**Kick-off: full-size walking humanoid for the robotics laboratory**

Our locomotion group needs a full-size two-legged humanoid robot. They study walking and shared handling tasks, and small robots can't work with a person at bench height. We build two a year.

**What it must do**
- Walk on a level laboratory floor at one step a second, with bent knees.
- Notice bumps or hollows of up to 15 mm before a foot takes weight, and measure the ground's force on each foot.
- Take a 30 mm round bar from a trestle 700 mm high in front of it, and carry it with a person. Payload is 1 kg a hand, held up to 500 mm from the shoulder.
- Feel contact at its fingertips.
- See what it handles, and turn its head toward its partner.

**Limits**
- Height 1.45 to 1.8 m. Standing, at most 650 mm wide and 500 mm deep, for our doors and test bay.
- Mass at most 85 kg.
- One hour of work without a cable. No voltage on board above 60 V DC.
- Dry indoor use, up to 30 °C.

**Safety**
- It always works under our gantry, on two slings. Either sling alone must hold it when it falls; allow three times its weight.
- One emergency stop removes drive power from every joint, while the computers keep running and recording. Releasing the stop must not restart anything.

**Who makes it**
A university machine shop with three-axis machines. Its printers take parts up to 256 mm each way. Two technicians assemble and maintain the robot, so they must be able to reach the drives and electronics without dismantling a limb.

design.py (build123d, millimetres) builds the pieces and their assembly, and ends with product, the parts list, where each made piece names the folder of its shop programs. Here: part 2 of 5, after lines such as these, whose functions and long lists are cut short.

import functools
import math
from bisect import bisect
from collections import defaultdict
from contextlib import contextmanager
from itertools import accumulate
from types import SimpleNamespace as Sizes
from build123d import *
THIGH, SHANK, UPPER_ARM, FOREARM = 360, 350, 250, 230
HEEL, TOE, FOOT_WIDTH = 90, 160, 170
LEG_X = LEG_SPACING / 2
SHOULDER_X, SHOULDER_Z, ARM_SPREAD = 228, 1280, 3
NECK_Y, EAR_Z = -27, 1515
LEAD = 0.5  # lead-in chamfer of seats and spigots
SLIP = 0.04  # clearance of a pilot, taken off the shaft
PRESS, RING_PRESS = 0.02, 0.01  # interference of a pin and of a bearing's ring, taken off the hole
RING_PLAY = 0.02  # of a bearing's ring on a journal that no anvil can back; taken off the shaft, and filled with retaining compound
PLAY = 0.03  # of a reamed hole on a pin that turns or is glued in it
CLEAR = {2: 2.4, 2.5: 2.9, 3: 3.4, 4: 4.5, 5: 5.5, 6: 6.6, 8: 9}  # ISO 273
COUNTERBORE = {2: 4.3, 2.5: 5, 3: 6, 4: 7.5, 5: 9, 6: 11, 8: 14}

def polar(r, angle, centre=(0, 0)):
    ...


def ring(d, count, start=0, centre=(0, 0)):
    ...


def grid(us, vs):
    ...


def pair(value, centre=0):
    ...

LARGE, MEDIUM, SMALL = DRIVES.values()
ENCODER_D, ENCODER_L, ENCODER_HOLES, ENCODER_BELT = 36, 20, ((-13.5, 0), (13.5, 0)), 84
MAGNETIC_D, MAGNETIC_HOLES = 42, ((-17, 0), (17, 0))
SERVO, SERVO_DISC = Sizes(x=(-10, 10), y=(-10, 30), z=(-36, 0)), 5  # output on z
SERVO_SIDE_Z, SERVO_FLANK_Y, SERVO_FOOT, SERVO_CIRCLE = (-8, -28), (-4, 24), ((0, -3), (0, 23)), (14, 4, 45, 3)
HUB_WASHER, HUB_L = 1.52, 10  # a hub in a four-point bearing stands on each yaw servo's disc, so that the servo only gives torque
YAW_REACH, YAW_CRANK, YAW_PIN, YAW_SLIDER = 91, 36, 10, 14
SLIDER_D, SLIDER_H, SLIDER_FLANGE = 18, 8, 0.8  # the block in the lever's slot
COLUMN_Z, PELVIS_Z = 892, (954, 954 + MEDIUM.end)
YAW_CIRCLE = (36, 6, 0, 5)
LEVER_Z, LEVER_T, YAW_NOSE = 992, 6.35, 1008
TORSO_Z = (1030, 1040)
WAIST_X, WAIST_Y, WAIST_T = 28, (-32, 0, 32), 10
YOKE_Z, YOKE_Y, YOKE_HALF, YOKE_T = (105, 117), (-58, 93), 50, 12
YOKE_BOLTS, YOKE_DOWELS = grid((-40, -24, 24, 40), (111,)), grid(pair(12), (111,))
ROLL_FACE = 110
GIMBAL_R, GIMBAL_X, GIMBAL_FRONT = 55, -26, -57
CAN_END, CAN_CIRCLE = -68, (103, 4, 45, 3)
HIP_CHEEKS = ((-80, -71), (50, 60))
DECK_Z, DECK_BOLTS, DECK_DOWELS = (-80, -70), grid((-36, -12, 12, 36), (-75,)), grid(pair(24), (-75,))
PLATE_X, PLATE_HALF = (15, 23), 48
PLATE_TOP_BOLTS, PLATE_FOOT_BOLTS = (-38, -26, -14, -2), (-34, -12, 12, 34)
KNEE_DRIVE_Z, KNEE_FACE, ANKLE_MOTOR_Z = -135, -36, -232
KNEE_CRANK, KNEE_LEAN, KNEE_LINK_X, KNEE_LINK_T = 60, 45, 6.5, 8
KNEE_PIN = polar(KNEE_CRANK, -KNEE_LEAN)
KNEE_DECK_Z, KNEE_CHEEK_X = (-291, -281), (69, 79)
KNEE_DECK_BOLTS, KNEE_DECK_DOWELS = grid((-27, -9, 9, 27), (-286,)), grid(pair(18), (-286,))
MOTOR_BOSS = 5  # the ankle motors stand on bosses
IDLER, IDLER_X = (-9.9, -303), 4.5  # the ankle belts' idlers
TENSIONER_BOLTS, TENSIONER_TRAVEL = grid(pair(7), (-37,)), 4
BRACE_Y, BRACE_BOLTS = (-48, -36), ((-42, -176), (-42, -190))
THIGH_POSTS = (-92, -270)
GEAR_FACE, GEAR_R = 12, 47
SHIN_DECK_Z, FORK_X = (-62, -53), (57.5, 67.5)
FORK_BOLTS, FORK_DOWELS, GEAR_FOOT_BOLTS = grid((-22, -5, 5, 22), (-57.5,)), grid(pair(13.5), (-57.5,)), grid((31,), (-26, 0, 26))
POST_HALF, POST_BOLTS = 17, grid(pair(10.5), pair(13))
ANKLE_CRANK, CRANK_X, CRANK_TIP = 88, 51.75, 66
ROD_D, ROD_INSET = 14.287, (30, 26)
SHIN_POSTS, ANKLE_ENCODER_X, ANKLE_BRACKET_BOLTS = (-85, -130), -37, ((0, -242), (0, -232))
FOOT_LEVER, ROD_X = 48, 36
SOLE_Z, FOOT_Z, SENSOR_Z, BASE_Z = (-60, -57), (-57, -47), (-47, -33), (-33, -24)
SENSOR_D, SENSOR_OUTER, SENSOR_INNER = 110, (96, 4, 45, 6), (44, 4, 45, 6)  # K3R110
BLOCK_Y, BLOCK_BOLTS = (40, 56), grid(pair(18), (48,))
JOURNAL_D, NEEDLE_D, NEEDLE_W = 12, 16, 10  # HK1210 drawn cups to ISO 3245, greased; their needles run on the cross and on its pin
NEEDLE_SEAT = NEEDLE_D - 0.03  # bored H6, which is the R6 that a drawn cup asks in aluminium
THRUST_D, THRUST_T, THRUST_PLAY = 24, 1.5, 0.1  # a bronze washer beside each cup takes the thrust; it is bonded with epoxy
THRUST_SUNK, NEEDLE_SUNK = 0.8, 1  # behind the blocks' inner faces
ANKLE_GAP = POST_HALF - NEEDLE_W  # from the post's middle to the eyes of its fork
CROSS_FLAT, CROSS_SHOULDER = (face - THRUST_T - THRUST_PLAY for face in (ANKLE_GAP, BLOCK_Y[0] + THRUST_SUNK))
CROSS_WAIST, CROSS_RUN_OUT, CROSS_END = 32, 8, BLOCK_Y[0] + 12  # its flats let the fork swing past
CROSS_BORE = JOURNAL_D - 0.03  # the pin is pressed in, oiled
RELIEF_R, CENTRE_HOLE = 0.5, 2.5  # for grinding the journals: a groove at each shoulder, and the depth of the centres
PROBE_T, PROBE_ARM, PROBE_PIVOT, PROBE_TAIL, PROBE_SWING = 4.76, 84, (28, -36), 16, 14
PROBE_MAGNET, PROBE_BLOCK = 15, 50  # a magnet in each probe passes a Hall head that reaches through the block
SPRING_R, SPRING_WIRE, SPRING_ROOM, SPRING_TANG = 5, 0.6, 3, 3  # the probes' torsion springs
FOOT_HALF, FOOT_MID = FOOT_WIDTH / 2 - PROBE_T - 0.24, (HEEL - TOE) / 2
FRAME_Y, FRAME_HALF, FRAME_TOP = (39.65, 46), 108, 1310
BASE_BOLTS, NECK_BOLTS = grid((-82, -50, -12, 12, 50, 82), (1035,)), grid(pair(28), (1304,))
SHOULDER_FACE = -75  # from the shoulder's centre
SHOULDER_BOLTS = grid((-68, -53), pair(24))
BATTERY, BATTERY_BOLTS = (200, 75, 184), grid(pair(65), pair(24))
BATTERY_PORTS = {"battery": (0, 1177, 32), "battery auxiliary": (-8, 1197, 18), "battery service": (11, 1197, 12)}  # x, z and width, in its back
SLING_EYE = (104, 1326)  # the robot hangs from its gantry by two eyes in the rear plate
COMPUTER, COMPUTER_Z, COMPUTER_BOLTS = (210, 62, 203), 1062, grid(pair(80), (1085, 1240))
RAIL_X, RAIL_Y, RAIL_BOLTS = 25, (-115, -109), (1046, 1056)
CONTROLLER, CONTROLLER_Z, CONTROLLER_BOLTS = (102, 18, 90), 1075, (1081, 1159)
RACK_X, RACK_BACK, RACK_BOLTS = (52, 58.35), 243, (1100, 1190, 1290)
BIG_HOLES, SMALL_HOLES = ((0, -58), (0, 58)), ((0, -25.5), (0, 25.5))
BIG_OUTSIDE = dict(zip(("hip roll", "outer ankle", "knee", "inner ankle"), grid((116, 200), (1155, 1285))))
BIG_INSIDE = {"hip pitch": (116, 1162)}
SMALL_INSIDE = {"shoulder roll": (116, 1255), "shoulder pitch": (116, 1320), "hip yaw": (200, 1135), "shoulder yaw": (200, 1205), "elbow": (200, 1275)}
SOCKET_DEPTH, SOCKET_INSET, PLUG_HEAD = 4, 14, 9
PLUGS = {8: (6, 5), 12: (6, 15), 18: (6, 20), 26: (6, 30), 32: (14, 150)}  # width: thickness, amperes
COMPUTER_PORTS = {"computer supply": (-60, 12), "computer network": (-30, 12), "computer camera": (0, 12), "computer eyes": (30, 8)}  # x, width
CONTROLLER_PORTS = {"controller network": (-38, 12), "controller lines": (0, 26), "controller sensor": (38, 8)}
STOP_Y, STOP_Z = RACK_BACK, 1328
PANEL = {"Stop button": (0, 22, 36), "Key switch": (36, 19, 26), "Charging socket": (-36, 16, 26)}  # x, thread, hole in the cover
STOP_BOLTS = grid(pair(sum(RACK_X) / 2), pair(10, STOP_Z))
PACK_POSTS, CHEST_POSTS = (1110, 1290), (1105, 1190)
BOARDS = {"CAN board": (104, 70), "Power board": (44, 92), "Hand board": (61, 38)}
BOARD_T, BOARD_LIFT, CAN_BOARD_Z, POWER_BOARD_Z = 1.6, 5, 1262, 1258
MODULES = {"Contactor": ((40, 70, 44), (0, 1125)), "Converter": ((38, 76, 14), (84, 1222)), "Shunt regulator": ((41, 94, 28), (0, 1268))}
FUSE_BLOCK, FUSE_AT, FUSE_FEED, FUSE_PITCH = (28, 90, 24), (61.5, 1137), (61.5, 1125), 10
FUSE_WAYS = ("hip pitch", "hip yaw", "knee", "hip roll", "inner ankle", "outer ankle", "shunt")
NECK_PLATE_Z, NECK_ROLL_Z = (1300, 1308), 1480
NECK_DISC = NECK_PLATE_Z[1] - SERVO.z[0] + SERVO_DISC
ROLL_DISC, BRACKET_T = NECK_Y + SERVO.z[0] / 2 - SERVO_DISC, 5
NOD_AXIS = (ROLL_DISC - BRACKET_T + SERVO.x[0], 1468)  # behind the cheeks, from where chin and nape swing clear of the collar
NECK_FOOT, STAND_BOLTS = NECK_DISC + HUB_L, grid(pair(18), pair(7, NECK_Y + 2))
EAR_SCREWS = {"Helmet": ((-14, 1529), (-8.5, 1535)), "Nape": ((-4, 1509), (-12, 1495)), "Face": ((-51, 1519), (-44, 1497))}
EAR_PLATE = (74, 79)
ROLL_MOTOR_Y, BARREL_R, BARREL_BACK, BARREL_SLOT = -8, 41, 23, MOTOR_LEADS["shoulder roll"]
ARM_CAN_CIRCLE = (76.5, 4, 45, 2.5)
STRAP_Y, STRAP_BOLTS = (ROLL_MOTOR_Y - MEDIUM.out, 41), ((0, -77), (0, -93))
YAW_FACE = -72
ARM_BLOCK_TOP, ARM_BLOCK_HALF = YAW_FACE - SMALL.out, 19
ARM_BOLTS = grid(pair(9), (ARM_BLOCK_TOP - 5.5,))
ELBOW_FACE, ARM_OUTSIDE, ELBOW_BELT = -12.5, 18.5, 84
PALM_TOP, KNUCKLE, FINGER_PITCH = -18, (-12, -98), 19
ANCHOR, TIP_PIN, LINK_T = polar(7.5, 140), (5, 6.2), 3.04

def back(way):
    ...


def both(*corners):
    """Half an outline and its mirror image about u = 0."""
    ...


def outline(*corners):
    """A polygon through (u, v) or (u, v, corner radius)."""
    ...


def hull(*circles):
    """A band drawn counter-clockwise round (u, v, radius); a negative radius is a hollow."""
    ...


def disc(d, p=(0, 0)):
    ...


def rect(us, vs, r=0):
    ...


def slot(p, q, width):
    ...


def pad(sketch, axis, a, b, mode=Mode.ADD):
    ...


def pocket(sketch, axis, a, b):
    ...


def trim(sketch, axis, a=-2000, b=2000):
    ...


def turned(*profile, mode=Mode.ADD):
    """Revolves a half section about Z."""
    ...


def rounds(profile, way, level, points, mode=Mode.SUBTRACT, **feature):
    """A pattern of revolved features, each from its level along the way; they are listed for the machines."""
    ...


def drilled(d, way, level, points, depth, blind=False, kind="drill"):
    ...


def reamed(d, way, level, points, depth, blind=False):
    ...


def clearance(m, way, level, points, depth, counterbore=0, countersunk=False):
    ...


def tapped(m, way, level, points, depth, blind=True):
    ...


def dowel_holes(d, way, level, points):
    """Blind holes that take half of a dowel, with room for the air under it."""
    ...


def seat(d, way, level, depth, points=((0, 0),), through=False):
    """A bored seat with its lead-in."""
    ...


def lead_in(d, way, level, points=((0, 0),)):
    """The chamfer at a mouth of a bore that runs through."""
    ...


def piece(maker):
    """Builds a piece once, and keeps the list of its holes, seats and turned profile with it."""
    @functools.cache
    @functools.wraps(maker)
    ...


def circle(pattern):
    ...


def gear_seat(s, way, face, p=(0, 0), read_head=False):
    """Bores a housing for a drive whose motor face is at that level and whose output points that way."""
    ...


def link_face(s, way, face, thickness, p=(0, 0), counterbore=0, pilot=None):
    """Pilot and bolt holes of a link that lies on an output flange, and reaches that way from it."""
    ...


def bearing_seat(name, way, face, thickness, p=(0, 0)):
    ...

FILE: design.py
@piece
def make_yaw_spacer():
    with BuildPart() as spacer:
        turned((50.1, PELVIS_Z[1], 0.3), (57, PELVIS_Z[1], 0.3), (57, LEVER_Z, 0.3), (50.1, LEVER_Z, 0.3))
    return spacer.part


@piece
def make_yaw_lever():
    with BuildPart() as lever:
        pad(hull((0, 0, 33), (45, 50, -29), (0, 118, 13), (-45, 50, -29)), "Z", LEVER_Z, LEVER_Z + LEVER_T)
        pocket(slot((0, YAW_REACH - YAW_CRANK - 6), (0, 117), YAW_SLIDER + 0.06), "Z", LEVER_Z, LEVER_Z + LEVER_T)
        reamed(14, "-Z", LEVER_Z + LEVER_T, [(0, 0)], LEVER_T)
        clearance(5, "-Z", LEVER_Z + LEVER_T, circle(YAW_CIRCLE), LEVER_T, countersunk=True)
    return lever.part


@piece
def make_yaw_crank():
    with BuildPart() as crank:
        pad(hull((0, 0, 23), (0, -YAW_CRANK, 9.5)), "Z", 0, 7)
        link_face(MEDIUM, "+Z", 0, 7, counterbore=4.2)
        reamed(YAW_PIN - PRESS, "-Z", 7, [(0, -YAW_CRANK)], 7)
    return crank.part


@piece
def make_yaw_slider():
    """A greased block that turns on the crank's pin and bears on the slot with its flats. Its flange runs under the lever, which keeps it on the pin."""
    with BuildPart() as slider:
        pad(disc(SLIDER_D), "Z", 0, SLIDER_H)
        for side in (1, -1):
            pocket(rect((side * YAW_SLIDER / 2, side * SLIDER_D), pair(SLIDER_D)), "Z", SLIDER_FLANGE, SLIDER_H)
        reamed(YAW_PIN + PLAY, "-Z", SLIDER_H, [(0, 0)], SLIDER_H)
    return slider.part


@piece
def make_waist_post():
    with BuildPart() as post:
        pad(rect(pair(39.5), (PELVIS_Z[1], TORSO_Z[0]), 1), "X", -WAIST_T / 2, WAIST_T / 2)
        pocket(rect(pair(24), pair(6, (PELVIS_Z[1] + TORSO_Z[0]) / 2), 5.5), "X", -WAIST_T, WAIST_T)
        tapped(5, "+Z", PELVIS_Z[1], grid((0,), WAIST_Y), 13.5)
        tapped(5, "-Z", TORSO_Z[0], grid((0,), WAIST_Y), 13.8)
    return post.part


# ================================================================ Hip roll and pitch
@piece
def make_yoke_top():
    with BuildPart() as top:
        pad(rect(pair(YOKE_HALF), YOKE_Y, 1), "Z", *YOKE_Z)
        pocket(rect(pair(30), (38, 72), 8), "Z", *YOKE_Z)
        seat(26, "-Z", YOKE_Z[1], YOKE_T, through=True)
        clearance(5, "+Z", YOKE_Z[0], circle(YAW_CIRCLE), YOKE_T, 5.2)
        for way, y in zip(("+Y", "-Y"), YOKE_Y):
            tapped(5, way, y, YOKE_BOLTS, 14)
            dowel_holes(5, way, y, YOKE_DOWELS)
    return top.part


@piece
def make_roll_housing():
    y0, y1 = YOKE_Y[1], YOKE_Y[1] + YOKE_T
    with BuildPart() as housing:
        pad(hull((0, 0, 53), (YOKE_HALF - 2, YOKE_Z[1] - 2, 2), (2 - YOKE_HALF, YOKE_Z[1] - 2, 2)), "Y", y0, y1)
        pad(disc(98), "Y", ROLL_FACE - LARGE.end, ROLL_FACE)
        pocket(rect(pair(30), (62, 94), 8), "Y", y0, y1)
        gear_seat(LARGE, "-Y", ROLL_FACE)
        clearance(5, "-Y", y1, YOKE_BOLTS, YOKE_T, 5.2)
        reamed(5, "-Y", y1, YOKE_DOWELS, YOKE_T)
    return housing.part


def encoder_slots(axis, face, other, v, sunk):
    """Slots in which a shaft encoder slides to tension its belt; the screws' heads are sunk into that face."""
    ends = lambda u: ((u, v - 1.5), (u, v + 1.5))
    pocket(slot(*ends(0), 8), axis, face, other)
    for u, _ in ENCODER_HOLES:
        pocket(slot(*ends(u), CLEAR[3]), axis, face, other)
        pocket(slot(*ends(u), COUNTERBORE[3]), axis, face, face + math.copysign(sunk, other - face))


@piece
def make_yoke_front():
    y0, y1 = YOKE_Y[0] - YOKE_T, YOKE_Y[0]
    with BuildPart() as front:
        pad(hull((-10, -2, 22), (10, -2, 22), (YOKE_HALF - 2, YOKE_Z[1] - 2, 2), (2 - YOKE_HALF, YOKE_Z[1] - 2, 2)), "Y", y0, y1)
        bearing_seat("6902", "-Y", y1, YOKE_T)
        encoder_slots("Y", y0, y1, ENCODER_BELT, 6)
        clearance(5, "+Y", y0, YOKE_BOLTS, YOKE_T, 5.2)
        reamed(5, "+Y", y0, YOKE_DOWELS, YOKE_T)
        drilled(3, "+Y", y0, [*grid((-38, -30, -22, 22, 30, 38), (ENCODER_BELT,)), *ring(38, 4, 0)], YOKE_T)  # for cable ties
    return front.part


GIMBAL_BACK, GIMBAL_SEAT = ROLL_FACE - LARGE.out, 50


@piece
def make_gimbal():
    with BuildPart() as gimbal:
        pad(hull((0, 0, GIMBAL_R), (GIMBAL_FRONT + 3, 20, 3), (GIMBAL_FRONT + 3, -20, 3), (0, 0, GIMBAL_R), (GIMBAL_BACK - 3, -23, 3), (GIMBAL_BACK - 3, 23, 3)), "X", GIMBAL_X, -GIMBAL_X)
        pad(disc(2 * GIMBAL_R - 12), "X", -GIMBAL_X, LARGE.end)
        seat(93, "+X", GIMBAL_X, -GIMBAL_X)
        gear_seat(LARGE, "+X", 0, read_head=True)
        tapped(3, "+X", GIMBAL_X, circle(CAN_CIRCLE), 9)
        pocket(rect(pair(4.5), (44, GIMBAL_R + 1)), "X", GIMBAL_X, -1)  # the motor's lead slides in along this slot
        seat(LARGE.pilot, "-Y", GIMBAL_BACK, 3.5)
        clearance(5, "-Y", GIMBAL_BACK, circle(LARGE.link), GIMBAL_BACK - GIMBAL_SEAT)
        drilled(9, "+Y", GIMBAL_FRONT, circle(LARGE.link), GIMBAL_SEAT - GIMBAL_FRONT, kind="flat")  # the driver reaches the roll flange through these
        seat(15, "+Y", GIMBAL_FRONT, 8.5)
    return gimbal.part


@piece
def make_roll_pin():
    collar = YOKE_Y[0] - GIMBAL_FRONT
    with BuildPart() as pin:
        turned((0, -8), (15.03, -8, LEAD), (15.03, 0), (19, 0), (19, -collar), (15 - RING_PLAY, -collar), (15 - RING_PLAY, YOKE_T - collar, LEAD),
               (6, YOKE_T - collar), (6, YOKE_T + 10 - collar, 0.3), (0, YOKE_T + 10 - collar))
    return pin.part


@piece
def make_hip_can():
    end, cheek = GIMBAL_X - CAN_END, GIMBAL_X - HIP_CHEEKS[0][1]
    with BuildPart() as can:
        turned((91.5, -2), (93 - SLIP, -2, 0.3), (93 - SLIP, 0), (109, 0, 0.3), (109, 4, 0.3), (96.5, 4), (96.5, end, 2), (43.5, end), (43.5, cheek), (40, cheek), (40, cheek + 8, LEAD),
               (32, cheek + 8, LEAD), (32, end - 5), (91.5, end - 5))
        clearance(3, "-Z", 4, circle(CAN_CIRCLE), 4)
    return can.part


@piece
def make_pitch_spacer():
    length = HIP_CHEEKS[1][0] - LARGE.out
    with BuildPart() as spacer:
        turned((0, 3.5), (LARGE.pilot, 3.5), (LARGE.pilot, 0, LEAD), (54, 0, LEAD), (54, length, LEAD), (LARGE.pilot - SLIP, length), (LARGE.pilot - SLIP, length + 3, LEAD), (0, length + 3))
        clearance(5, "-Z", length, circle(LARGE.link), length)
    return spacer.part


def hip_cheek(r):
    return hull((0, 0, r), (2 - PLATE_HALF, DECK_Z[0] + 2, 2), (PLATE_HALF - 2, DECK_Z[0] + 2, 2))


@piece
def make_inner_hip_cheek():
    x0, x1 = HIP_CHEEKS[0]
    with BuildPart() as cheek:
        pad(hip_cheek(46), "X", x0, x1)
        bearing_seat("6808", "-X", x1, x1 - x0)
        clearance(5, "+X", x0, DECK_BOLTS, x1 - x0, countersunk=True)
        reamed(4, "+X", x0, DECK_DOWELS, x1 - x0)
    return cheek.part


@piece
def make_outer_hip_cheek():
    x0, x1 = HIP_CHEEKS[1]
    with BuildPart() as cheek:
        pad(hip_cheek(30), "X", x0, x1)
        link_face(LARGE, "+X", x0, x1 - x0, counterbore=5.2)
        clearance(5, "-X", x1, DECK_BOLTS, x1 - x0, countersunk=True)
        reamed(4, "-X", x1, DECK_DOWELS, x1 - x0)
    return cheek.part


@piece
def make_hip_cap():
    with BuildPart() as cap:
        turned((16, -6), (LARGE.pilot - SLIP, -6, LEAD), (LARGE.pilot - SLIP, 0), (ENCODER_D, 0), (ENCODER_D, 18, 1), (0, 18), (0, 14), (16, 14))
    return cap.part


# ================================================================ Thigh and knee drive
PLATE_MID = sum(PLATE_X) / 2


@piece
def make_thigh_deck():
    x0, x1 = HIP_CHEEKS[0][1], HIP_CHEEKS[1][0]
    with BuildPart() as deck:
        pad(outline((x0, -48, 2), (-30, -60, 60), (20, -60, 40), (x1, -48, 2), (x1, 48, 2), (29, 48, 3), (29, 4, 8), (-29, 4, 8), (-29, 48, 3), (x0, 48, 2)), "Z", *DECK_Z)
        clearance(4, "-Z", DECK_Z[1], grid(pair(PLATE_MID), PLATE_TOP_BOLTS), 10, 4.2)
        for way, x in (("+X", x0), ("-X", x1)):
            tapped(5, way, x, DECK_BOLTS, 13)
            dowel_holes(4, way, x, DECK_DOWELS)
    return deck.part


def thigh_plate(side, waist):
    """A thigh plate with its ankle motor's face; it lies on that side of the leg's middle."""
    near, far = (side * x for x in PLATE_X)
    out, top, foot = "+X" if side > 0 else "-X", DECK_Z[0], KNEE_DECK_Z[1]
    rear = ((PLATE_HALF, -205, 12), (waist, -192, 10), (waist, -160, 10), (PLATE_HALF, -140, 12)) if waist else ()
    pad(outline((-PLATE_HALF, top, 1), (-PLATE_HALF, foot, 1), (PLATE_HALF, foot, 1), *rear, (PLATE_HALF, top, 1)), "X", near, far)
    face = far + side * MOTOR_BOSS
    pad(disc(64, (0, ANKLE_MOTOR_Z)), "X", far, face)
    seat(LARGE.nose, back(out), face, abs(face - near), [(0, ANKLE_MOTOR_Z)], True)
    clearance(5, out, near, ring(*LARGE.face[:3], (0, ANKLE_MOTOR_Z)), abs(face - near), countersunk=True)
    clearance(4, back(out), far, BRACE_BOLTS, abs(far - near), 4.2)
    tapped(4, "-Z", top, grid((side * PLATE_MID,), PLATE_TOP_BOLTS), 7.5 if side < 0 else 11)
    tapped(4, "+Z", foot, grid((side * PLATE_MID,), PLATE_FOOT_BOLTS), 12)
    tapped(3, "-Y", PLATE_HALF, grid((side * PLATE_MID,), THIGH_POSTS), 6)


@piece
def make_knee_housing():
    with BuildPart() as housing:
        thigh_plate(-1, 0)
        pad(disc(2 * GEAR_R, (0, KNEE_DRIVE_Z)), "X", KNEE_FACE, KNEE_FACE + LARGE.end)
        gear_seat(LARGE, "+X", KNEE_FACE, (0, KNEE_DRIVE_Z))
    return housing.part


@piece
def make_thigh_plate():
    with BuildPart() as plate:
        thigh_plate(1, 32)
        bearing_seat("6902", "+X", PLATE_X[0], PLATE_X[1] - PLATE_X[0], (0, KNEE_DRIVE_Z))
        tapped(3, "-X", PLATE_X[1], [(u, KNEE_DRIVE_Z) for u, _ in MAGNETIC_HOLES], PLATE_X[1] - PLATE_X[0], False)
    return plate.part


@piece
def make_thigh_brace():
    with BuildPart() as brace:
        pad(rect(BRACE_Y, (BRACE_BOLTS[1][1] - 6, BRACE_BOLTS[0][1] + 6), 1), "X", -PLATE_X[0], PLATE_X[0])
        tapped(4, "+X", -PLATE_X[0], BRACE_BOLTS, 10)
        tapped(4, "-X", PLATE_X[0], BRACE_BOLTS, 10)
    return brace.part


KNEE_OUT = KNEE_FACE + LARGE.out
KNEE_CRANK_T = PLATE_X[0] - 1 - KNEE_OUT


@piece
def make_knee_crank():
    middle = KNEE_LINK_X - KNEE_OUT
    with BuildPart() as crank:
        pad(hull((0, 0, 27), (0, KNEE_CRANK, 10)), "Z", 0, KNEE_CRANK_T)
        pocket(rect((26, 90), pair(KNEE_LINK_T / 2 + 0.2, middle), 3.5), "X", -40, 40)
        link_face(LARGE, "+Z", 0, KNEE_CRANK_T, counterbore=5.2, pilot=3.5)
        seat(15, "-Z", KNEE_CRANK_T, 9)
        reamed(10 - PRESS, "-Z", KNEE_CRANK_T, [(0, KNEE_CRANK)], KNEE_CRANK_T)
    return crank.part


@piece
def make_crank_pin():
    """Of non-magnetic steel, as the knee encoder's magnet lies sunk in its end."""
    with BuildPart() as pin:
        turned((0, -8.5), (15.03, -8.5, LEAD), (15.03, 0), (19, 0), (19, 1), (15 - RING_PLAY, 1), (15 - RING_PLAY, 8, LEAD), (6.1, 8), (6.1, 5), (0, 5))
    return pin.part


KNEE_LINK = THIGH + KNEE_DRIVE_Z


@piece
def make_knee_link():
    with BuildPart() as link:
        pad(outline((-9.5, 9.5, 9.5), (-9.5, -12, 60), (-1, -60, 90), (-1, -135, 90), (-9.5, -180, 60), (-9.5, -KNEE_LINK - 9.5, 9.5), (9.5, -KNEE_LINK - 9.5, 9.5), (9.5, -185, 60),
                    (20, -135, 90), (20, -60, 90), (9.5, -12, 60), (9.5, 9.5, 9.5)), "X", -KNEE_LINK_T / 2, KNEE_LINK_T / 2)
        reamed(12, "-X", KNEE_LINK_T / 2, [(0, 0), (0, -KNEE_LINK)], KNEE_LINK_T)
    return link.part


@piece
def make_knee_deck():
    half = KNEE_CHEEK_X[0]
    with BuildPart() as deck:
        pad(outline(*both((25, -52, 120), (half, -36, 2), (half, 36, 2), (26, 45, 6), (13.5, 45, 2), (13.5, -24, 6))), "Z", *KNEE_DECK_Z)
        clearance(4, "+Z", KNEE_DECK_Z[0], grid(pair(PLATE_MID), PLATE_FOOT_BOLTS), 10, 4.2)
        for x, y in TENSIONER_BOLTS:
            pocket(slot((x, y - TENSIONER_TRAVEL), (x, y + TENSIONER_TRAVEL), CLEAR[4]), "Z", *KNEE_DECK_Z)
        for way, x in (("+X", -half), ("-X", half)):
            tapped(4, way, x, KNEE_DECK_BOLTS, 12)
            dowel_holes(4, way, x, KNEE_DECK_DOWELS)
    return deck.part


@piece
def make_belt_tensioner():
    top, y = KNEE_DECK_Z[0], TENSIONER_BOLTS[0][1]
    with BuildPart() as arm:
        pad(hull((*IDLER, 6), (y + 7, top - 2, 2), (y - 7, top - 2, 2), (y - 7, top - 8, 2)), "X", 1 - IDLER_X, IDLER_X - 1)
        pad(rect(pair(9, y), (top - 10, top), 2), "X", -11, 11)
        pad(disc(9.5, IDLER), "X", -IDLER_X, IDLER_X)
        reamed(6 - PRESS, "-X", IDLER_X, [IDLER], 2 * IDLER_X)
        tapped(4, "-Z", top, TENSIONER_BOLTS, 10, False)
    return arm.part


@piece
def make_knee_cheek():
    x0, x1 = KNEE_CHEEK_X
    top = KNEE_DECK_Z[1]
    with BuildPart() as cheek:
        pad(outline(*both((34, top, 1), (34, top - 14, 4), (26, top - 26, 12), (26, 30 - THIGH, 12), (31, 10 - THIGH, 25), (31, -31 - THIGH, 31))), "X", x0, x1)
        pocket(rect(pair(11), (27 - THIGH, top - 20), 4), "X", x0, x1)
        bearing_seat("6805", "+X", x0, x1 - x0, (0, -THIGH))
        clearance(4, "-X", x1, KNEE_DECK_BOLTS, x1 - x0, 4.2)
        reamed(4, "-X", x1, KNEE_DECK_DOWELS, x1 - x0)
    return cheek.part


# ================================================================ Shank and ankle drives
@piece
def make_shin_deck():
    with BuildPart() as deck:
        pad(outline(*both((25, -40, 60), (FORK_X[0], -29, 2), (FORK_X[0], 29, 2), (30, 33, 20))), "Z", *SHIN_DECK_Z)
        clearance(5, "+Z", SHIN_DECK_Z[0], [(side * x, y) for side in (1, -1) for x, y in GEAR_FOOT_BOLTS[::2]], 9, 5.2)
        clearance(6, "-Z", SHIN_DECK_Z[1], POST_BOLTS, 9, countersunk=True)
        for way, x in (("+X", -FORK_X[0]), ("-X", FORK_X[0])):
            tapped(4, way, x, FORK_BOLTS, 12)
            dowel_holes(4, way, x, FORK_DOWELS)
    return deck.part


@piece
def make_ankle_housing():
    z = SHIN_DECK_Z[1]
    with BuildPart() as housing:
        pad(disc(2 * GEAR_R), "X", GEAR_FACE, GEAR_FACE + LARGE.end)
        pad(hull((0, 0, GEAR_R), (*KNEE_PIN, 10)), "X", GEAR_FACE, 24)
        pad(hull((0, 0, GEAR_R), (-32, z + 2, 2), (KNEE_PIN[0], z + 10.6, 10.6)), "X", 24, 38)
        gear_seat(LARGE, "+X", GEAR_FACE)
        reamed(10 - PRESS, "+X", GEAR_FACE, [KNEE_PIN], 38 - GEAR_FACE)
        tapped(5, "+Z", z, GEAR_FOOT_BOLTS[::2], 13.8)
    return housing.part


@piece
def make_shin_fork():
    x0, x1 = FORK_X
    with BuildPart() as fork:
        pad(hull((0, 0, 24), (-26, SHIN_DECK_Z[0] + 2, 2), (26, SHIN_DECK_Z[0] + 2, 2)), "X", x0, x1)
        seat(25, "-X", x1, x1 - x0, through=True)
        clearance(4, "-X", x1, FORK_BOLTS, x1 - x0, 4.2)
        reamed(4, "-X", x1, FORK_DOWELS, x1 - x0)
    return fork.part


@piece
def make_knee_pin():
    gap = KNEE_CHEEK_X[0] - FORK_X[1]
    with BuildPart() as pin:
        turned((0, -9.5), (25.04, -9.5, LEAD), (25.04, 0), (28.5, 0), (28.5, gap), (25, gap), (25, gap + 9.5, LEAD), (0, gap + 9.5))
    return pin.part


CRANK_FACE = GEAR_FACE + LARGE.out


@piece
def make_ankle_crank():
    thick, middle = FORK_X[0] - 1 - CRANK_FACE, CRANK_X - CRANK_FACE
    with BuildPart() as crank:
        pad(hull((0, 0, 27), (-12, 2 - CRANK_TIP, 2), (12, 2 - CRANK_TIP, 2)), "Z", 0, thick)
        pad(rect(pair(11), (-CRANK_TIP, -GEAR_R - 2), 2), "Z", middle - 7, middle + 7)
        link_face(LARGE, "+Z", 0, thick, counterbore=5.2)
        tapped(10, "+Y", -CRANK_TIP, [(0, middle)], 16.5)
    return crank.part


@piece
def make_ball_stud():
    reach = ANKLE_CRANK - CRANK_TIP
    with BuildPart() as stud:
        Sphere(10)
        turned((0, 0), (9, 0), (9, -9), (15, 3 - reach), (15, -reach), (10, -reach), (10, -reach - 14, 1), (0, -reach - 14))
    return stud.part


@piece
def make_ball_socket():
    """Its stud enters along z, and its shank points along -y."""
    with BuildPart() as socket:
        turned((18, -4), (29, -6), (32, -6), (32, 13, 1.5), (0, 13), (0, -4))
        rounds([(0, 12), (13, 12), (13, ROD_INSET[0] - 4), (8, ROD_INSET[0] - 4), (8, ROD_INSET[0] + 14, 0.8), (0, ROD_INSET[0] + 14)], "-Y", 0, [(0, 0)], Mode.ADD)
        Sphere(10.05, mode=Mode.SUBTRACT)
    return socket.part


@piece
def make_rod_ball(d, neck, width, m):
    with BuildPart() as ball:
        Sphere(d / 2)
        pad(disc(neck), "Z", -width / 2, width / 2)
        trim(disc(d + 1), "Z", -width / 2, width / 2)
        drilled(m + 0.05, "+Z", -width / 2, [(0, 0)], width)
    return ball.part


@piece
def make_rod_end():
    with BuildPart() as eye:
        pad(disc(27), "Z", -3.5, 3.5)
        rounds([(0, 11), (6.5, 11), (11, 19), (11, ROD_INSET[1] - 4), (8, ROD_INSET[1] - 4), (8, ROD_INSET[1] + 14, 0.8), (0, ROD_INSET[1] + 14)], "+Y", 0, [(0, 0)], Mode.ADD)
        Sphere(10.05, mode=Mode.SUBTRACT)
    return eye.part


def rod_ends(side):
    return Vector(side * CRANK_X, -ANKLE_CRANK, 0), Vector(side * ROD_X, -FOOT_LEVER, -SHANK)


ROD_LENGTH = (rod_ends(1)[0] - rod_ends(1)[1]).length - sum(ROD_INSET)


@piece
def make_ankle_rod():
    with BuildPart() as rod:
        pad(disc(ROD_D), "Z", 0, ROD_LENGTH)
        tapped(8, "+Z", 0, [(0, 0)], 20)
        tapped(8, "-Z", ROD_LENGTH, [(0, 0)], 20)
    return rod.part

@piece
def make_shin_post():
    top = SHIN_DECK_Z[0]
    with BuildPart() as post:
        pad(outline(*both((20, top), (20, top - 76, 60), (14, top - 130, 100), (14, -14 - SHANK, 14))), "X", -POST_HALF, POST_HALF)
        pocket(outline(*both((ANKLE_GAP, -30 - SHANK), (ANKLE_GAP, 14 - SHANK), (10.3, 20 - SHANK, 6), (10.3, 44 - SHANK, 6))), "Y", -20, 20)
        for side in (1, -1):
            for zs in ((-124, -92), (-222, -138), (-298, -252)):
                pocket(rect(pair(9), zs, 6), "X", side * POST_HALF, side * 3)
        seat(NEEDLE_SEAT, "-X", POST_HALF, 2 * POST_HALF, [(0, -SHANK)], True)
        lead_in(NEEDLE_SEAT, "+X", -POST_HALF, [(0, -SHANK)])
        tapped(6, "-Z", top, POST_BOLTS, 13)
        tapped(3, "-Y", 20, grid((0,), SHIN_POSTS), 7)
        tapped(3, "+X", -POST_HALF, ANKLE_BRACKET_BOLTS, 12)
    return post.part


ANKLE_ENCODER = (0, ENCODER_BELT - SHANK)


@piece
def make_encoder_bracket():
    (_, low), (_, high) = ANKLE_BRACKET_BOLTS
    x = ANKLE_ENCODER_X
    with BuildPart() as bracket:
        pad(hull((*ANKLE_ENCODER, ENCODER_D / 2), (3, high + 1, 4), (-3, high + 1, 4)), "X", x, x + 8)
        pad(rect(pair(5), (low - 6, high + 4), 3), "X", x + 8, -POST_HALF)
        encoder_slots("X", x + 8, x, ANKLE_ENCODER[1], 3.2)
        clearance(3, "+X", x, ANKLE_BRACKET_BOLTS, -POST_HALF - x, 5)
    return bracket.part


# ================================================================ Foot
@piece
def make_ankle_cross():
    """Case-hardened, with its journals, shoulders, flats and bore ground."""
    with BuildPart() as cross:
        turned((0, -CROSS_END), (JOURNAL_D, -CROSS_END, LEAD), (JOURNAL_D, -CROSS_SHOULDER), (THRUST_D, -CROSS_SHOULDER, LEAD),
               (THRUST_D, CROSS_SHOULDER, LEAD), (JOURNAL_D, CROSS_SHOULDER), (JOURNAL_D, CROSS_END, LEAD), (0, CROSS_END))
        for side, sign in ((1, "-"), (-1, "+")):
            with Locations((0, 0, side * (CROSS_SHOULDER + RELIEF_R))):
                Torus(JOURNAL_D / 2, RELIEF_R, mode=Mode.SUBTRACT)
            rounds([(0, 0), (2 * CENTRE_HOLE * math.tan(math.radians(30)), 0), (0, CENTRE_HOLE)], sign + "Z", side * CROSS_END, [(0, 0)])
            pocket(rect((side * CROSS_FLAT, side * THRUST_D), pair(CROSS_WAIST), CROSS_RUN_OUT), "Y", -THRUST_D, THRUST_D)
            lead_in(CROSS_BORE, sign + "X", side * CROSS_FLAT)
        reamed(CROSS_BORE, "-X", CROSS_FLAT, [(0, 0)], 2 * CROSS_FLAT)
    return cross.part


@piece
def make_ankle_pin():
    """Case-hardened and ground; the stub for the encoder's pulley stays soft."""
    with BuildPart() as pin:
        turned((0, -POST_HALF), (JOURNAL_D, -POST_HALF, LEAD), (JOURNAL_D, POST_HALF + LEAD, LEAD), (6, POST_HALF + LEAD, 1), (6, 27.5, 0.3), (0, 27.5))
    return pin.part


def ankle_block(top, shoulder):
    z = BASE_Z[1]
    pad(outline(*both((ROD_X - 9, z, 1), (ROD_X - 9, shoulder, 2), (14, shoulder, 5), (9, top, 6))), "Y", *BLOCK_Y)
    seat(THRUST_D + 0.1, "+Y", BLOCK_Y[0], THRUST_SUNK)
    seat(NEEDLE_SEAT, "+Y", BLOCK_Y[0] + THRUST_SUNK, NEEDLE_SUNK + NEEDLE_W - THRUST_SUNK)
    pocket(disc(JOURNAL_D + 1), "Y", *BLOCK_Y)
    tapped(5, "+Z", z, BLOCK_BOLTS, 11)


@piece
def make_toe_block():
    with BuildPart() as block:
        ankle_block(14, 8)
        for way, x in (("-X", ROD_X - 9), ("+X", 9 - ROD_X)):
            tapped(8, way, x, [(FOOT_LEVER, 0)], 13.3)
    return block.part


@piece
def make_heel_block():
    with BuildPart() as block:
        ankle_block(23, 9)
        tapped(3, "-Y", BLOCK_Y[1], MAGNETIC_HOLES, 8)
    return block.part


@piece
def make_ankle_base():
    with BuildPart() as base:
        pad(outline(*both((34, -58, 6), (50, -24, 30), (50, 24, 30), (34, 58, 6))), "Z", *BASE_Z)
        clearance(6, "-Z", BASE_Z[1], circle(SENSOR_INNER), 9, countersunk=True)
        clearance(5, "+Z", BASE_Z[0], [(x, side * y) for side in (1, -1) for x, y in BLOCK_BOLTS], 9, 5.2)
    return base.part


@piece
def make_force_sensor():
    z0, z1 = SENSOR_Z
    with BuildPart() as sensor:
        turned((20, z0 + 1), (80, z0 + 1), (80, z0), (SENSOR_D, z0, 0.5), (SENSOR_D, z1 - 1, 0.5), (60, z1 - 1), (60, z1), (20, z1))
        tapped(6, "+Z", z0, circle(SENSOR_OUTER), 13, False)
        tapped(6, "-Z", z1, circle(SENSOR_INNER), 13, False)
    return sensor.part


PROBE_BOLTS = grid((FOOT_HALF - 6,), pair(4.5, FOOT_MID))
HALL_HEADS = grid(pair(PROBE_PIVOT[0] + PROBE_MAGNET), PROBE_PIVOT[1:])


def foot_outline(inset=0):
    return rect(pair(FOOT_HALF - inset), (inset - TOE, HEEL - inset), 5)


@piece
def make_foot_plate():
    z0, z1 = FOOT_Z
    with BuildPart() as plate:
        pad(foot_outline(), "Z", z0, z1)
        for xs in ((4, 68), (-68, -4)):
            pocket(rect(xs, (12 - TOE, -70), 10), "Z", z0, z1 - 4)
        pocket(disc(60), "Z", z0, z1)
        clearance(6, "+Z", z0, circle(SENSOR_OUTER), 10, countersunk=True)
        clearance(4, "+Z", z0, [(side * x, y) for side in (1, -1) for x, y in PROBE_BOLTS], 10, 4.2)
    return plate.part


@piece
def make_sole():
    with BuildPart() as sole:
        pad(foot_outline(1), "Z", *SOLE_Z)
    return sole.part


@piece
def make_probe_block():
    y, z = PROBE_PIVOT
    with BuildPart() as block:
        pad(outline(*both((PROBE_BLOCK + 1, FOOT_Z[1], 1), (PROBE_BLOCK - 1, z + 9, 4))), "X", -12, 0)
        seat(12, "-X", 0, SPRING_ROOM, grid(pair(y), (z,)))
        tapped(4, "+X", -12, grid(pair(y), (z,)), 12 - SPRING_ROOM, False)
        drilled(1.5, "+X", -12, grid(pair(y), (z - SPRING_R,)), 12 - SPRING_ROOM)
        reamed(3 - PRESS, "-X", 0, grid(pair(y - PROBE_TAIL), (z,)), 12)
        drilled(6.2, "+X", -12, HALL_HEADS, 12)
        tapped(4, "+Z", FOOT_Z[1], [(x - FOOT_HALF, v - FOOT_MID) for x, v in PROBE_BOLTS], 12)
    return block.part


@piece
def make_probe():
    """A ground probe about its pivot. Its tip hangs 20 below the sole until the foot lands, and folds as far above it on a bump."""
    drop = SOLE_Z[0] - PROBE_PIVOT[1]
    with BuildPart() as probe:
        pad(outline((-PROBE_TAIL - 6, 9, 4), (-PROBE_TAIL - 6, -9, 4), (40, -7, 40), (PROBE_ARM - 12, -9, 8), (PROBE_ARM - 10, drop, 10), (PROBE_ARM + 11, drop, 10), (PROBE_ARM + 11, 6, 4), (30, 9, 80)), "X", 0, PROBE_T)
        drilled(5.1, "-X", PROBE_T, [(0, 0)], PROBE_T)
        drilled(1.5, "-X", PROBE_T, [(0, SPRING_R)], PROBE_T)
        drilled(6.1, "-X", PROBE_T, [(PROBE_MAGNET, 0)], PROBE_T)
        for way in (1, -1):
            pocket(slot((-PROBE_TAIL, 0), polar(PROBE_TAIL, 180 + way * PROBE_SWING), 3.4), "X", 0, PROBE_T)
    return probe.part


@piece
def make_shoulder_screw():
    with BuildPart() as screw:
        turned((0, -8), (4, -8, 0.4), (4, 0), (5, 0), (5, 8), (9, 8), (9, 10.5, 0.4), (0, 10.5))
        pocket(outline(*ring(2.9, 6)), "Z", 8.5, 10.5)
    return screw.part


@piece
def make_probe_spring():
    """Its coils lie in the block, with one tang in the block and one in the probe. A block's two springs are of opposite hands, so that each rising probe winds its spring tighter."""
    inside, outside = pair(SPRING_WIRE, 2 * SPRING_R)
    with BuildPart() as spring:
        turned((inside, -SPRING_ROOM), (outside, -SPRING_ROOM), (outside, -0.2), (inside, -0.2))
        pad(disc(SPRING_WIRE - 0.02, (0, -SPRING_R)), "Z", -SPRING_ROOM - SPRING_TANG, -1)
        pad(disc(SPRING_WIRE - 0.02, (0, SPRING_R)), "Z", -1, SPRING_TANG)
    return spring.part


@piece
def make_probe_sensor():
    with BuildPart() as sensor:
        pad(rect(pair(PROBE_BLOCK - 2), pair(5, PROBE_PIVOT[1]), 2), "X", -16, -12)
        for p in HALL_HEADS:
            pad(disc(6, p), "X", -12, -0.5)
    return sensor.part


# ================================================================ Torso frame and electronics
def board_holes(name):
    w, h = BOARDS[name]
    return grid(pair(FINGER_PITCH), (0,)) if name == "Hand board" else grid(pair(w / 2 - 4.5), pair(h / 2 - 4.5))


def module_holes(size):
    return tuple(grid((0,), pair(size[1] / 2 - 4)))


def socket_row(size):
    """A driver's two sockets: supply with bus, and motor."""
    w, h, _ = size
    return tuple((u, h / 2 - SOCKET_INSET, 2 * (w // 6)) for u in pair(w / 4))


def shifted(points, u=0, v=0):
    return [(a + u, b + v) for a, b in points]


WING_BOLTS = [(side * (SHOULDER_X + x), SHOULDER_Z + z) for side in (1, -1) for x, z in SHOULDER_BOLTS]
IMU, IMU_HOLES = (24, 40, 8), grid((0,), pair(15))


@piece
def make_torso_base():
    with BuildPart() as base:
        pad(rect(pair(120), pair(FRAME_Y[0]), 3), "Z", *TORSO_Z)
        clearance(5, "-Z", TORSO_Z[1], grid(pair(WAIST_X), WAIST_Y), 10, 6.2)
        clearance(5, "+Z", TORSO_Z[0], BATTERY_BOLTS, 10)
        tapped(3, "+Z", TORSO_Z[0], [*IMU_HOLES, *((side * LEG_X, y) for side in (1, -1) for y, _ in MAGNETIC_HOLES)], 10, False)
        for way, y in (("+Y", -FRAME_Y[0]), ("-Y", FRAME_Y[0])):
            tapped(4, way, y, BASE_BOLTS, 11)
    return base.part


def frame_plate(y0, y1, way):
    """A T-shaped plate of the torso; its screws travel that way."""
    face, wing = y0 if way == "+Y" else y1, SHOULDER_X + SHOULDER_FACE + 28
    pad(outline(*both((FRAME_HALF, TORSO_Z[0], 3), (FRAME_HALF, 1205, 20), (150, SHOULDER_Z - 30, 10), (wing, SHOULDER_Z - 30, 3), (wing, FRAME_TOP, 3))), "Y", y0, y1)
    for side in (1, -1):
        pocket(rect((side * 68, side * 104), (1262, 1294), 10), "Y", y0, y1)
    clearance(4, way, face, [*BASE_BOLTS, *NECK_BOLTS, *WING_BOLTS], y1 - y0)


@piece
def make_front_plate():
    y0, y1 = -FRAME_Y[1], -FRAME_Y[0]
    with BuildPart() as plate:
        frame_plate(y0, y1, "+Y")
        pocket(rect(pair(62), (1085, 1225), 20), "Y", y0, y1)
        clearance(4, "-Y", y1, [*COMPUTER_BOLTS, *grid(pair(RAIL_X), RAIL_BOLTS)], y1 - y0, countersunk=True)
        size, centre = MODULES["Shunt regulator"]
        tapped(3, "-Y", y1, shifted([p[::-1] for p in module_holes(size)], *centre), y1 - y0, False)
        for way, x in (("-X", FRAME_HALF), ("+X", -FRAME_HALF)):
            tapped(3, way, x, grid(((y0 + y1) / 2,), CHEST_POSTS), 8)
    return plate.part


REAR_MODULES = (("Contactor", 1, ("contactor", "coil")), ("Converter", 1, ("12 V converter", "12 V")), ("Converter", -1, ("19 V converter", "19 V")))  # side, plugs


@piece
def make_rear_plate():
    y0, y1 = FRAME_Y
    with BuildPart() as plate:
        frame_plate(y0, y1, "-Y")
        for x in pair(SLING_EYE[0]):
            pad(hull((x, SLING_EYE[1], 14), (x - 18, FRAME_TOP - 3, 2), (x + 18, FRAME_TOP - 3, 2)) - disc(13, (x, SLING_EYE[1])), "Y", y0, y1)
        pocket(rect(pair(22), (1164, 1206), 4), "Y", y0, y1)  # the battery's plugs reach through here
        clearance(4, "+Y", y0, grid(pair(sum(RACK_X) / 2), RACK_BOLTS), y1 - y0, countersunk=True)
        holes = [*shifted(board_holes("CAN board"), 0, CAN_BOARD_Z), *shifted(board_holes("Power board"), 0, POWER_BOARD_Z)]
        for name, side, _ in REAR_MODULES:
            holes += shifted(module_holes(MODULES[name][0]), side * MODULES[name][1][0], MODULES[name][1][1])
        tapped(3, "-Y", y1, holes, y1 - y0, False)
    return plate.part


@piece
def make_rail():
    y0, y1 = RAIL_Y
    with BuildPart() as rail:
        pad(outline((-FRAME_Y[1], 1041, 1), (-FRAME_Y[1], COMPUTER_Z - 1, 1), (y1, COMPUTER_Z - 1, 3), (y1, CONTROLLER_Z + CONTROLLER[2], 1), (y0, CONTROLLER_Z + CONTROLLER[2], 1),
                    (y0, 1052, 3), (-98, 1041, 3)), "X", -4, 4)
        tapped(4, "-Y", -FRAME_Y[1], grid((0,), RAIL_BOLTS), 11)
        tapped(3, "+Y", y0, grid((0,), CONTROLLER_BOLTS), y1 - y0, False)
    return rail.part


@piece
def make_rack():
    x0, x1 = RACK_X
    middle = (x0 + x1) / 2
    with BuildPart() as rack:
        pad(outline((FRAME_Y[1], 1090, 2), (RACK_BACK, 1090, 2), (RACK_BACK, 1350, 2), (80, 1350, 10), (FRAME_Y[1], FRAME_TOP, 10)), "X", x0, x1)
        for centre in BIG_OUTSIDE.values():
            pocket(rect(pair(15, centre[0]), pair(36, centre[1]), 10), "X", x0, x1)
        holes = [p for c in (BIG_OUTSIDE | BIG_INSIDE).values() for p in shifted(BIG_HOLES, *c)]
        holes += [p for c in SMALL_INSIDE.values() for p in shifted([h[::-1] for h in SMALL_HOLES], *c)]
        pocket(disc(14, FUSE_FEED), "X", x0, x1)
        tapped(3, "-X", x1, [*holes, *shifted(module_holes(FUSE_BLOCK), *FUSE_AT)], x1 - x0, False)
        tapped(4, "+Y", FRAME_Y[1], grid((middle,), RACK_BOLTS), 11)
        tapped(3, "-Y", STOP_Y, STOP_BOLTS[2:], 8)
        tapped(3, "-Y", RACK_BACK, grid((middle,), PACK_POSTS), 8)
    return rack.part


@piece
def make_stop_plate():
    with BuildPart() as plate:
        pad(rect(pair(58.2), pair(17, STOP_Z), 3), "Y", STOP_Y, STOP_Y + LINK_T)
        for x, d, _ in PANEL.values():
            pocket(disc(d + 0.3, (x, STOP_Z)), "Y", STOP_Y, STOP_Y + LINK_T)  # IEC 60947 panel holes
        clearance(3, "-Y", STOP_Y + LINK_T, STOP_BOLTS, LINK_T)
    return plate.part


@piece
def make_stop_button(depth):
    """Its head stands 14 proud of the backpack."""
    with BuildPart() as button:
        turned((0, -depth), (22, -depth), (22, 0), (29, 0), (29, 5), (18, 5), (18, 13), (32, 13), (32, 25, 4), (0, 25))
    return button.part


@piece
def make_key_switch(depth):
    with BuildPart() as switch:
        turned((0, -depth), (19, -depth), (19, 0), (23, 0), (23, 9, 1), (0, 9))
        pocket(rect(pair(1), pair(4)), "Z", -6, 9)
    return switch.part


@piece
def make_charging_socket(depth):
    with BuildPart() as inlet:
        turned((0, -depth), (16, -depth), (16, 0), (19, 0), (19, 2), (16, 2), (16, 9, 0.5), (12.5, 9), (12.5, 0), (0, 0))
        for p in ring(6, 3, 90):
            pad(disc(1.6, p), "Z", 0, 6)
    return inlet.part


def keyed(width, p=(0, 0)):
    half = PLUGS[width][0] / 2
    return outline(*shifted(both((width / 2, -half), (width / 2, half), (1, half), (1, half + 1.2)), *p))


def socket(width, p, top):
    pocket(keyed(width, p), "Z", top - SOCKET_DEPTH, top)


@piece
def make_plug(width):
    with BuildPart() as plug:
        pad(keyed(width), "Z", -SOCKET_DEPTH, 0)
        pad(rect(pair(width / 2 + 1), pair(PLUGS[width][0] / 2 + 2), 1), "Z", 0, PLUG_HEAD)
    return plug.part


@piece
def make_battery():
    w, d, h = BATTERY
    with BuildPart() as battery:
        pad(rect(pair(w / 2), pair(d / 2), 6), "Z", TORSO_Z[1], TORSO_Z[1] + h)
        for x, z, width in BATTERY_PORTS.values():
            pocket(keyed(width, (x, z)), "Y", d / 2 - SOCKET_DEPTH, d / 2)
        tapped(5, "+Z", TORSO_Z[1], BATTERY_BOLTS, 8)
    return battery.part


@piece
def make_computer():
    w, d, h = COMPUTER
    face = -FRAME_Y[1] - d
    with BuildPart() as computer:
        pad(rect(pair(w / 2), (COMPUTER_Z, COMPUTER_Z + h), 8), "Y", face, -FRAME_Y[1])
        for x in (-90, -80, -70, 70, 80, 90):
            pocket(slot((x, COMPUTER_Z + 25), (x, COMPUTER_Z + 105), 3), "Y", face, face + 1)
        for x, width in COMPUTER_PORTS.values():
            socket(width, (x, face + d / 2), COMPUTER_Z + h)
        tapped(4, "-Y", -FRAME_Y[1], COMPUTER_BOLTS, 9)
    return computer.part


@piece
def make_controller():
    w, d, h = CONTROLLER
    face = RAIL_Y[0] - d
    with BuildPart() as box:
        pad(rect(pair(w / 2), (CONTROLLER_Z, CONTROLLER_Z + h), 3), "Y", face, RAIL_Y[0])
        pocket(rect((17, 19), (CONTROLLER_Z + 14, CONTROLLER_Z + h)), "Y", face, face + 2)
        for z in (32, 62):
            pocket(rect((32, 40), pair(6, CONTROLLER_Z + z)), "Y", face, face + 8)
        for x, width in CONTROLLER_PORTS.values():
            socket(width, (x, face + d / 2), CONTROLLER_Z + h)
        clearance(3, "+Y", face, grid(pair(RAIL_X), CONTROLLER_BOLTS), d, 3.2)
    return box.part


@piece
def make_module(size, holes, ports):
    """A cased unit on a flange of 2, with its sockets."""
    w, h, d = size
    with BuildPart() as module:
        pad(rect(pair(w / 2), pair(h / 2), 2), "Z", 0, 2)
        pad(rect(pair(w / 2 - 1), pair(h / 2 - 8.5), 2), "Z", 2, d)
        for u, v, width in ports:
            socket(width, (u, v), d)
        clearance(3, "-Z", 2, holes, 2)
    return module.part


def fuse_ways():
    return {name: FUSE_PITCH * (k - (len(FUSE_WAYS) - 1) / 2) for k, name in enumerate(FUSE_WAYS)}


@piece
def make_fuse_block():
    """Each way has a blade fuse and a pair of clamp terminals; the feed's studs lie underneath."""
    top = FUSE_BLOCK[2]
    with BuildPart() as block:
        add(make_module(FUSE_BLOCK, module_holes(FUSE_BLOCK), ()))
        for v in fuse_ways().values():
            pad(rect((-12, -1), pair(2, v)), "Z", top, top + 8)
            pad(rect((3, 12), pair(4, v)), "Z", top, top + 4)
    return block.part


@piece
def make_board(name):
    w, h = BOARDS[name]
    with BuildPart() as board:
        pad(rect(pair(w / 2), pair(h / 2), 2), "Z", 0, BOARD_T)
        drilled(2.7 if name == "Hand board" else 3.2, "-Z", BOARD_T, board_holes(name), BOARD_T)
    return board.part


# ================================================================ Servos, neck and head frame
@piece
def make_servo():
    with BuildPart() as servo:
        pad(rect(SERVO.x, SERVO.y, 2), "Z", *SERVO.z)
        drilled(6.1, "-Z", 0, [(0, 0)], 6)
        tapped(3, "+Z", SERVO.z[0], SERVO_FOOT, 4.5)
        for way, x in zip(("+X", "-X"), SERVO.x):
            tapped(3, way, x, grid(SERVO_FLANK_Y, SERVO_SIDE_Z), 5.5)
        for way, y in zip(("+Y", "-Y"), SERVO.y):
            tapped(3, way, y, grid((0,), SERVO_SIDE_Z), 3.5)
    return servo.part


@piece
def make_servo_output(with_disc):
    with BuildPart() as output:
        turned((0, -5.9), (6, -5.9), *([(6, 2), (20, 2), (20, SERVO_DISC), (0, SERVO_DISC)] if with_disc else [(6, 3.5), (0, 3.5)]))
        if with_disc:
            tapped(3, "-Z", SERVO_DISC, circle(SERVO_CIRCLE), 3, False)
        else:
            tapped(3, "-Z", 3.5, [(0, 0)], 6)
    return output.part


HUB_RACE = (HUB_WASHER, HUB_WASHER + SMALL.bearing[2])  # over the servo's disc


@piece
def make_yaw_hub():
    low, high = HUB_RACE
    with BuildPart() as hub:
        turned((6, low), (SMALL.bearing[0], low, LEAD), (SMALL.bearing[0], high), (SMALL.collar, high), (SMALL.collar, HUB_L, 0.3), (6, HUB_L))
        clearance(3, "-Z", HUB_L, circle(SERVO_CIRCLE), HUB_L - low)
    return hub.part


@piece
def make_hub_washer():
    with BuildPart() as washer:
        pad(disc(SMALL.collar) - disc(6), "Z", 0, HUB_WASHER)
        clearance(3, "+Z", 0, circle(SERVO_CIRCLE), HUB_WASHER)
    return washer.part


@piece
def make_neck_stand():
    """A bridge over the yaw servo, with the bearing that carries the head."""
    centre, (low, high) = (0, NECK_Y), (NECK_DISC + z for z in HUB_RACE)
    with BuildPart() as stand:
        pad(hull((21, NECK_Y - 8, 2), (21, NECK_Y + 12, 2), (*centre, 23), (-21, NECK_Y + 12, 2), (-21, NECK_Y - 8, 2), (*centre, 23)), "Z", low - 4, high)
        for side in (1, -1):
            pad(rect((side * 13, side * 23), pair(12, NECK_Y + 2), 2), "Z", NECK_PLATE_Z[1], low - 2)
        seat(SMALL.bearing[1] - RING_PRESS, "-Z", high, SMALL.bearing[2], [centre])
        pocket(disc(SMALL.lip, centre), "Z", low - 4, low)
        tapped(4, "+Z", NECK_PLATE_Z[1], STAND_BOLTS, 10)
    return stand.part


@piece
def make_neck_plate():
    with BuildPart() as plate:
        pad(rect(pair(40), pair(FRAME_Y[0]), 2), "Z", *NECK_PLATE_Z)
        clearance(4, "+Z", NECK_PLATE_Z[0], STAND_BOLTS, 8)
        clearance(3, "+Z", NECK_PLATE_Z[0], shifted(SERVO_FOOT, 0, NECK_Y), 8, 4)
        for way, y in (("+Y", -FRAME_Y[0]), ("-Y", FRAME_Y[0])):
            tapped(4, way, y, NECK_BOLTS, 11)
    return plate.part


ROLL_SERVO_BOLTS = grid(pair(10), [NECK_ROLL_Z - y for y in SERVO_FLANK_Y])
PITCH_SERVO_BOLTS = shifted(SERVO_FOOT, *NOD_AXIS)


@piece
def make_neck_post():
    top = NECK_ROLL_Z + 12
    with BuildPart() as post:
        pad(rect(pair(15), (NECK_FOOT, top), 1), "Y", -16.5, 16.5)
        pocket(outline(*both((10, NECK_FOOT + 12), (10, top - 1), (12, top + 1))), "Y", -20, 20)
        pocket(rect(pair(11.3), (NECK_FOOT + 4.8, NECK_FOOT + 20), 3.5), "Y", -20, 20)
        clearance(3, "+Z", NECK_FOOT, circle(SERVO_CIRCLE), 4.8)
        for way, x in (("-X", 15), ("+X", -15)):
            clearance(3, way, x, ROLL_SERVO_BOLTS, 5)
    return post.part


@piece
def make_neck_bracket():
    """An angle on the roll servo's disc; the pitch servo stands on its cheek and leans on its back."""
    foot, (y, z) = SERVO.z[0] / 2, NOD_AXIS
    with BuildPart() as bracket:
        pad(rect((foot - 4, 15), (z - 8, z + 28), 1.5), "Y", ROLL_DISC - BRACKET_T, ROLL_DISC)
        pad(rect((foot - 4, foot), (z - 8, z + 28), 1.5), "Y", y - 6, ROLL_DISC - BRACKET_T)
        clearance(3, "+Y", ROLL_DISC - BRACKET_T, ring(*SERVO_CIRCLE[:3], (0, NECK_ROLL_Z)), BRACKET_T, countersunk=True)
        clearance(3, "+X", foot - 4, PITCH_SERVO_BOLTS, 4)
    return bracket.part


@piece
def make_head_frame():
    horn, centre, top = SERVO_DISC - SERVO.z[0] / 2, (NECK_Y, EAR_Z), EAR_Z + 49
    with BuildPart() as frame:
        pad(rect(pair(14, NECK_Y), (top - 6, top)), "X", -EAR_PLATE[1], EAR_PLATE[1])
        pad(hull((*NOD_AXIS, 13), (NECK_Y + 12, top - 2, 2), (NECK_Y - 12, top - 2, 2)), "X", horn, horn + 7)
        clearance(3, "-X", horn + 7, ring(*SERVO_CIRCLE[:3], NOD_AXIS), 7)
        for side, way in ((1, "-X"), (-1, "+X")):
            pad(hull((*centre, 32), (NECK_Y + 12, top - 2, 2), (NECK_Y - 12, top - 2, 2)), "X", side * (EAR_PLATE[0] - 3), side * EAR_PLATE[1])
            drilled(22, way, side * EAR_PLATE[1], [centre], 8)
            drilled(2.3, way, side * EAR_PLATE[1], [p for points in EAR_SCREWS.values() for p in points], 8)
    return frame.part


# ================================================================ Arm
@piece
def make_shoulder_housing():
    y = FRAME_Y[0]
    with BuildPart() as housing:
        pad(outline(*both((22, -40, 10), (y, -29, 2), (y, 29, 2), (22, 40, 10))), "X", SHOULDER_FACE, SHOULDER_FACE + MEDIUM.end)
        gear_seat(MEDIUM, "+X", SHOULDER_FACE, read_head=True)
        for way, level in (("+Y", -y), ("-Y", y)):
            tapped(4, way, level, SHOULDER_BOLTS, 9)
    return housing.part


SHOULDER_OUT, BARREL_SEAT = SHOULDER_FACE + MEDIUM.out, -39


@piece
def make_shoulder_barrel():
    with BuildPart() as barrel:
        pad(hull((0, 0, BARREL_R), (SHOULDER_OUT + 2, 21, 2), (SHOULDER_OUT + 2, -21, 2)), "Y", ROLL_MOTOR_Y - MEDIUM.end, BARREL_BACK)
        seat(72, "-Y", BARREL_BACK, BARREL_BACK - ROLL_MOTOR_Y)
        gear_seat(MEDIUM, "-Y", ROLL_MOTOR_Y, read_head=True)
        tapped(2.5, "-Y", BARREL_BACK, circle(ARM_CAN_CIRCLE), 8)
        seat(MEDIUM.pilot, "+X", SHOULDER_OUT, 3.5)
        clearance(4, "+X", SHOULDER_OUT, circle(MEDIUM.link), BARREL_SEAT - SHOULDER_OUT)
        drilled(7.5, "-X", BARREL_R, circle(MEDIUM.link), BARREL_R - BARREL_SEAT, kind="flat")  # the driver reaches the pitch flange through these
        pocket(slot(polar(30, BARREL_SLOT), polar(50, BARREL_SLOT), 8), "Y", ROLL_MOTOR_Y + 1, BARREL_BACK)  # the motor's lead slides in along this slot
    return barrel.part


@piece
def make_arm_can():
    end = STRAP_Y[1] - BARREL_BACK
    with BuildPart() as can:
        turned((63, -2), (72 - SLIP, -2, LEAD), (72 - SLIP, 0), (2 * BARREL_R, 0, 0.3), (2 * BARREL_R, 3, 0.3), (68, 3), (68, end - 1.5, 1), (24, end - 1.5), (24, end),
               (20 - RING_PLAY, end), (20 - RING_PLAY, end + 7, LEAD), (14, end + 7, LEAD), (14, end - 4.2), (63, end - 4.2))
        clearance(2.5, "-Z", 3, circle(ARM_CAN_CIRCLE), 3)
    return can.part


def strap(r):
    return hull((0, 0, r), (-30, -56, -21), (-6, -98, 2), (6, -98, 2), (30, -56, -21))


@piece
def make_front_strap():
    y = STRAP_Y[0]
    with BuildPart() as front:
        pad(strap(38), "Y", y - 6, y)
        link_face(MEDIUM, "-Y", y, 6)
        drilled(3, "+Y", y - 6, ring(62, 12, 15), 6)
        clearance(5, "+Y", y - 6, STRAP_BOLTS, 6, countersunk=True)
    return front.part


@piece
def make_rear_strap():
    y = STRAP_Y[1]
    with BuildPart() as rear:
        pad(strap(34), "Y", y, y + 5)
        pad(disc(42), "Y", y + 5, y + 8.5)
        bearing_seat("6804", "+Y", y, 8.5)
        clearance(5, "-Y", y + 5, STRAP_BOLTS, 5, countersunk=True)
    return rear.part


@piece
def make_arm_yaw_housing():
    y0, y1 = STRAP_Y
    with BuildPart() as housing:
        pad(hull((0, 0, 29), (-6, y0 + 2, 2), (6, y0 + 2, 2), (0, 0, 29), (6, y1 - 2, 2), (-6, y1 - 2, 2)), "Z", YAW_FACE - SMALL.end, YAW_FACE)
        gear_seat(SMALL, "-Z", YAW_FACE, read_head=True)
        for way, y, depth in (("+Y", y0, 9.2), ("-Y", y1, 10.5)):
            tapped(5, way, y, STRAP_BOLTS, depth)
    return housing.part


@piece
def make_arm_block():
    with BuildPart() as block:
        pad(rect(pair(-ELBOW_FACE), pair(ARM_BLOCK_HALF), 1), "Z", ARM_BLOCK_TOP - 12, ARM_BLOCK_TOP)
        link_face(SMALL, "-Z", ARM_BLOCK_TOP, 12, counterbore=5)
        for way, y in (("+Y", -ARM_BLOCK_HALF), ("-Y", ARM_BLOCK_HALF)):
            tapped(4, way, y, ARM_BOLTS, 8.2)
    return block.part


ELBOW, ELBOW_MOTOR = (0, -UPPER_ARM), (0, ELBOW_BELT - UPPER_ARM)
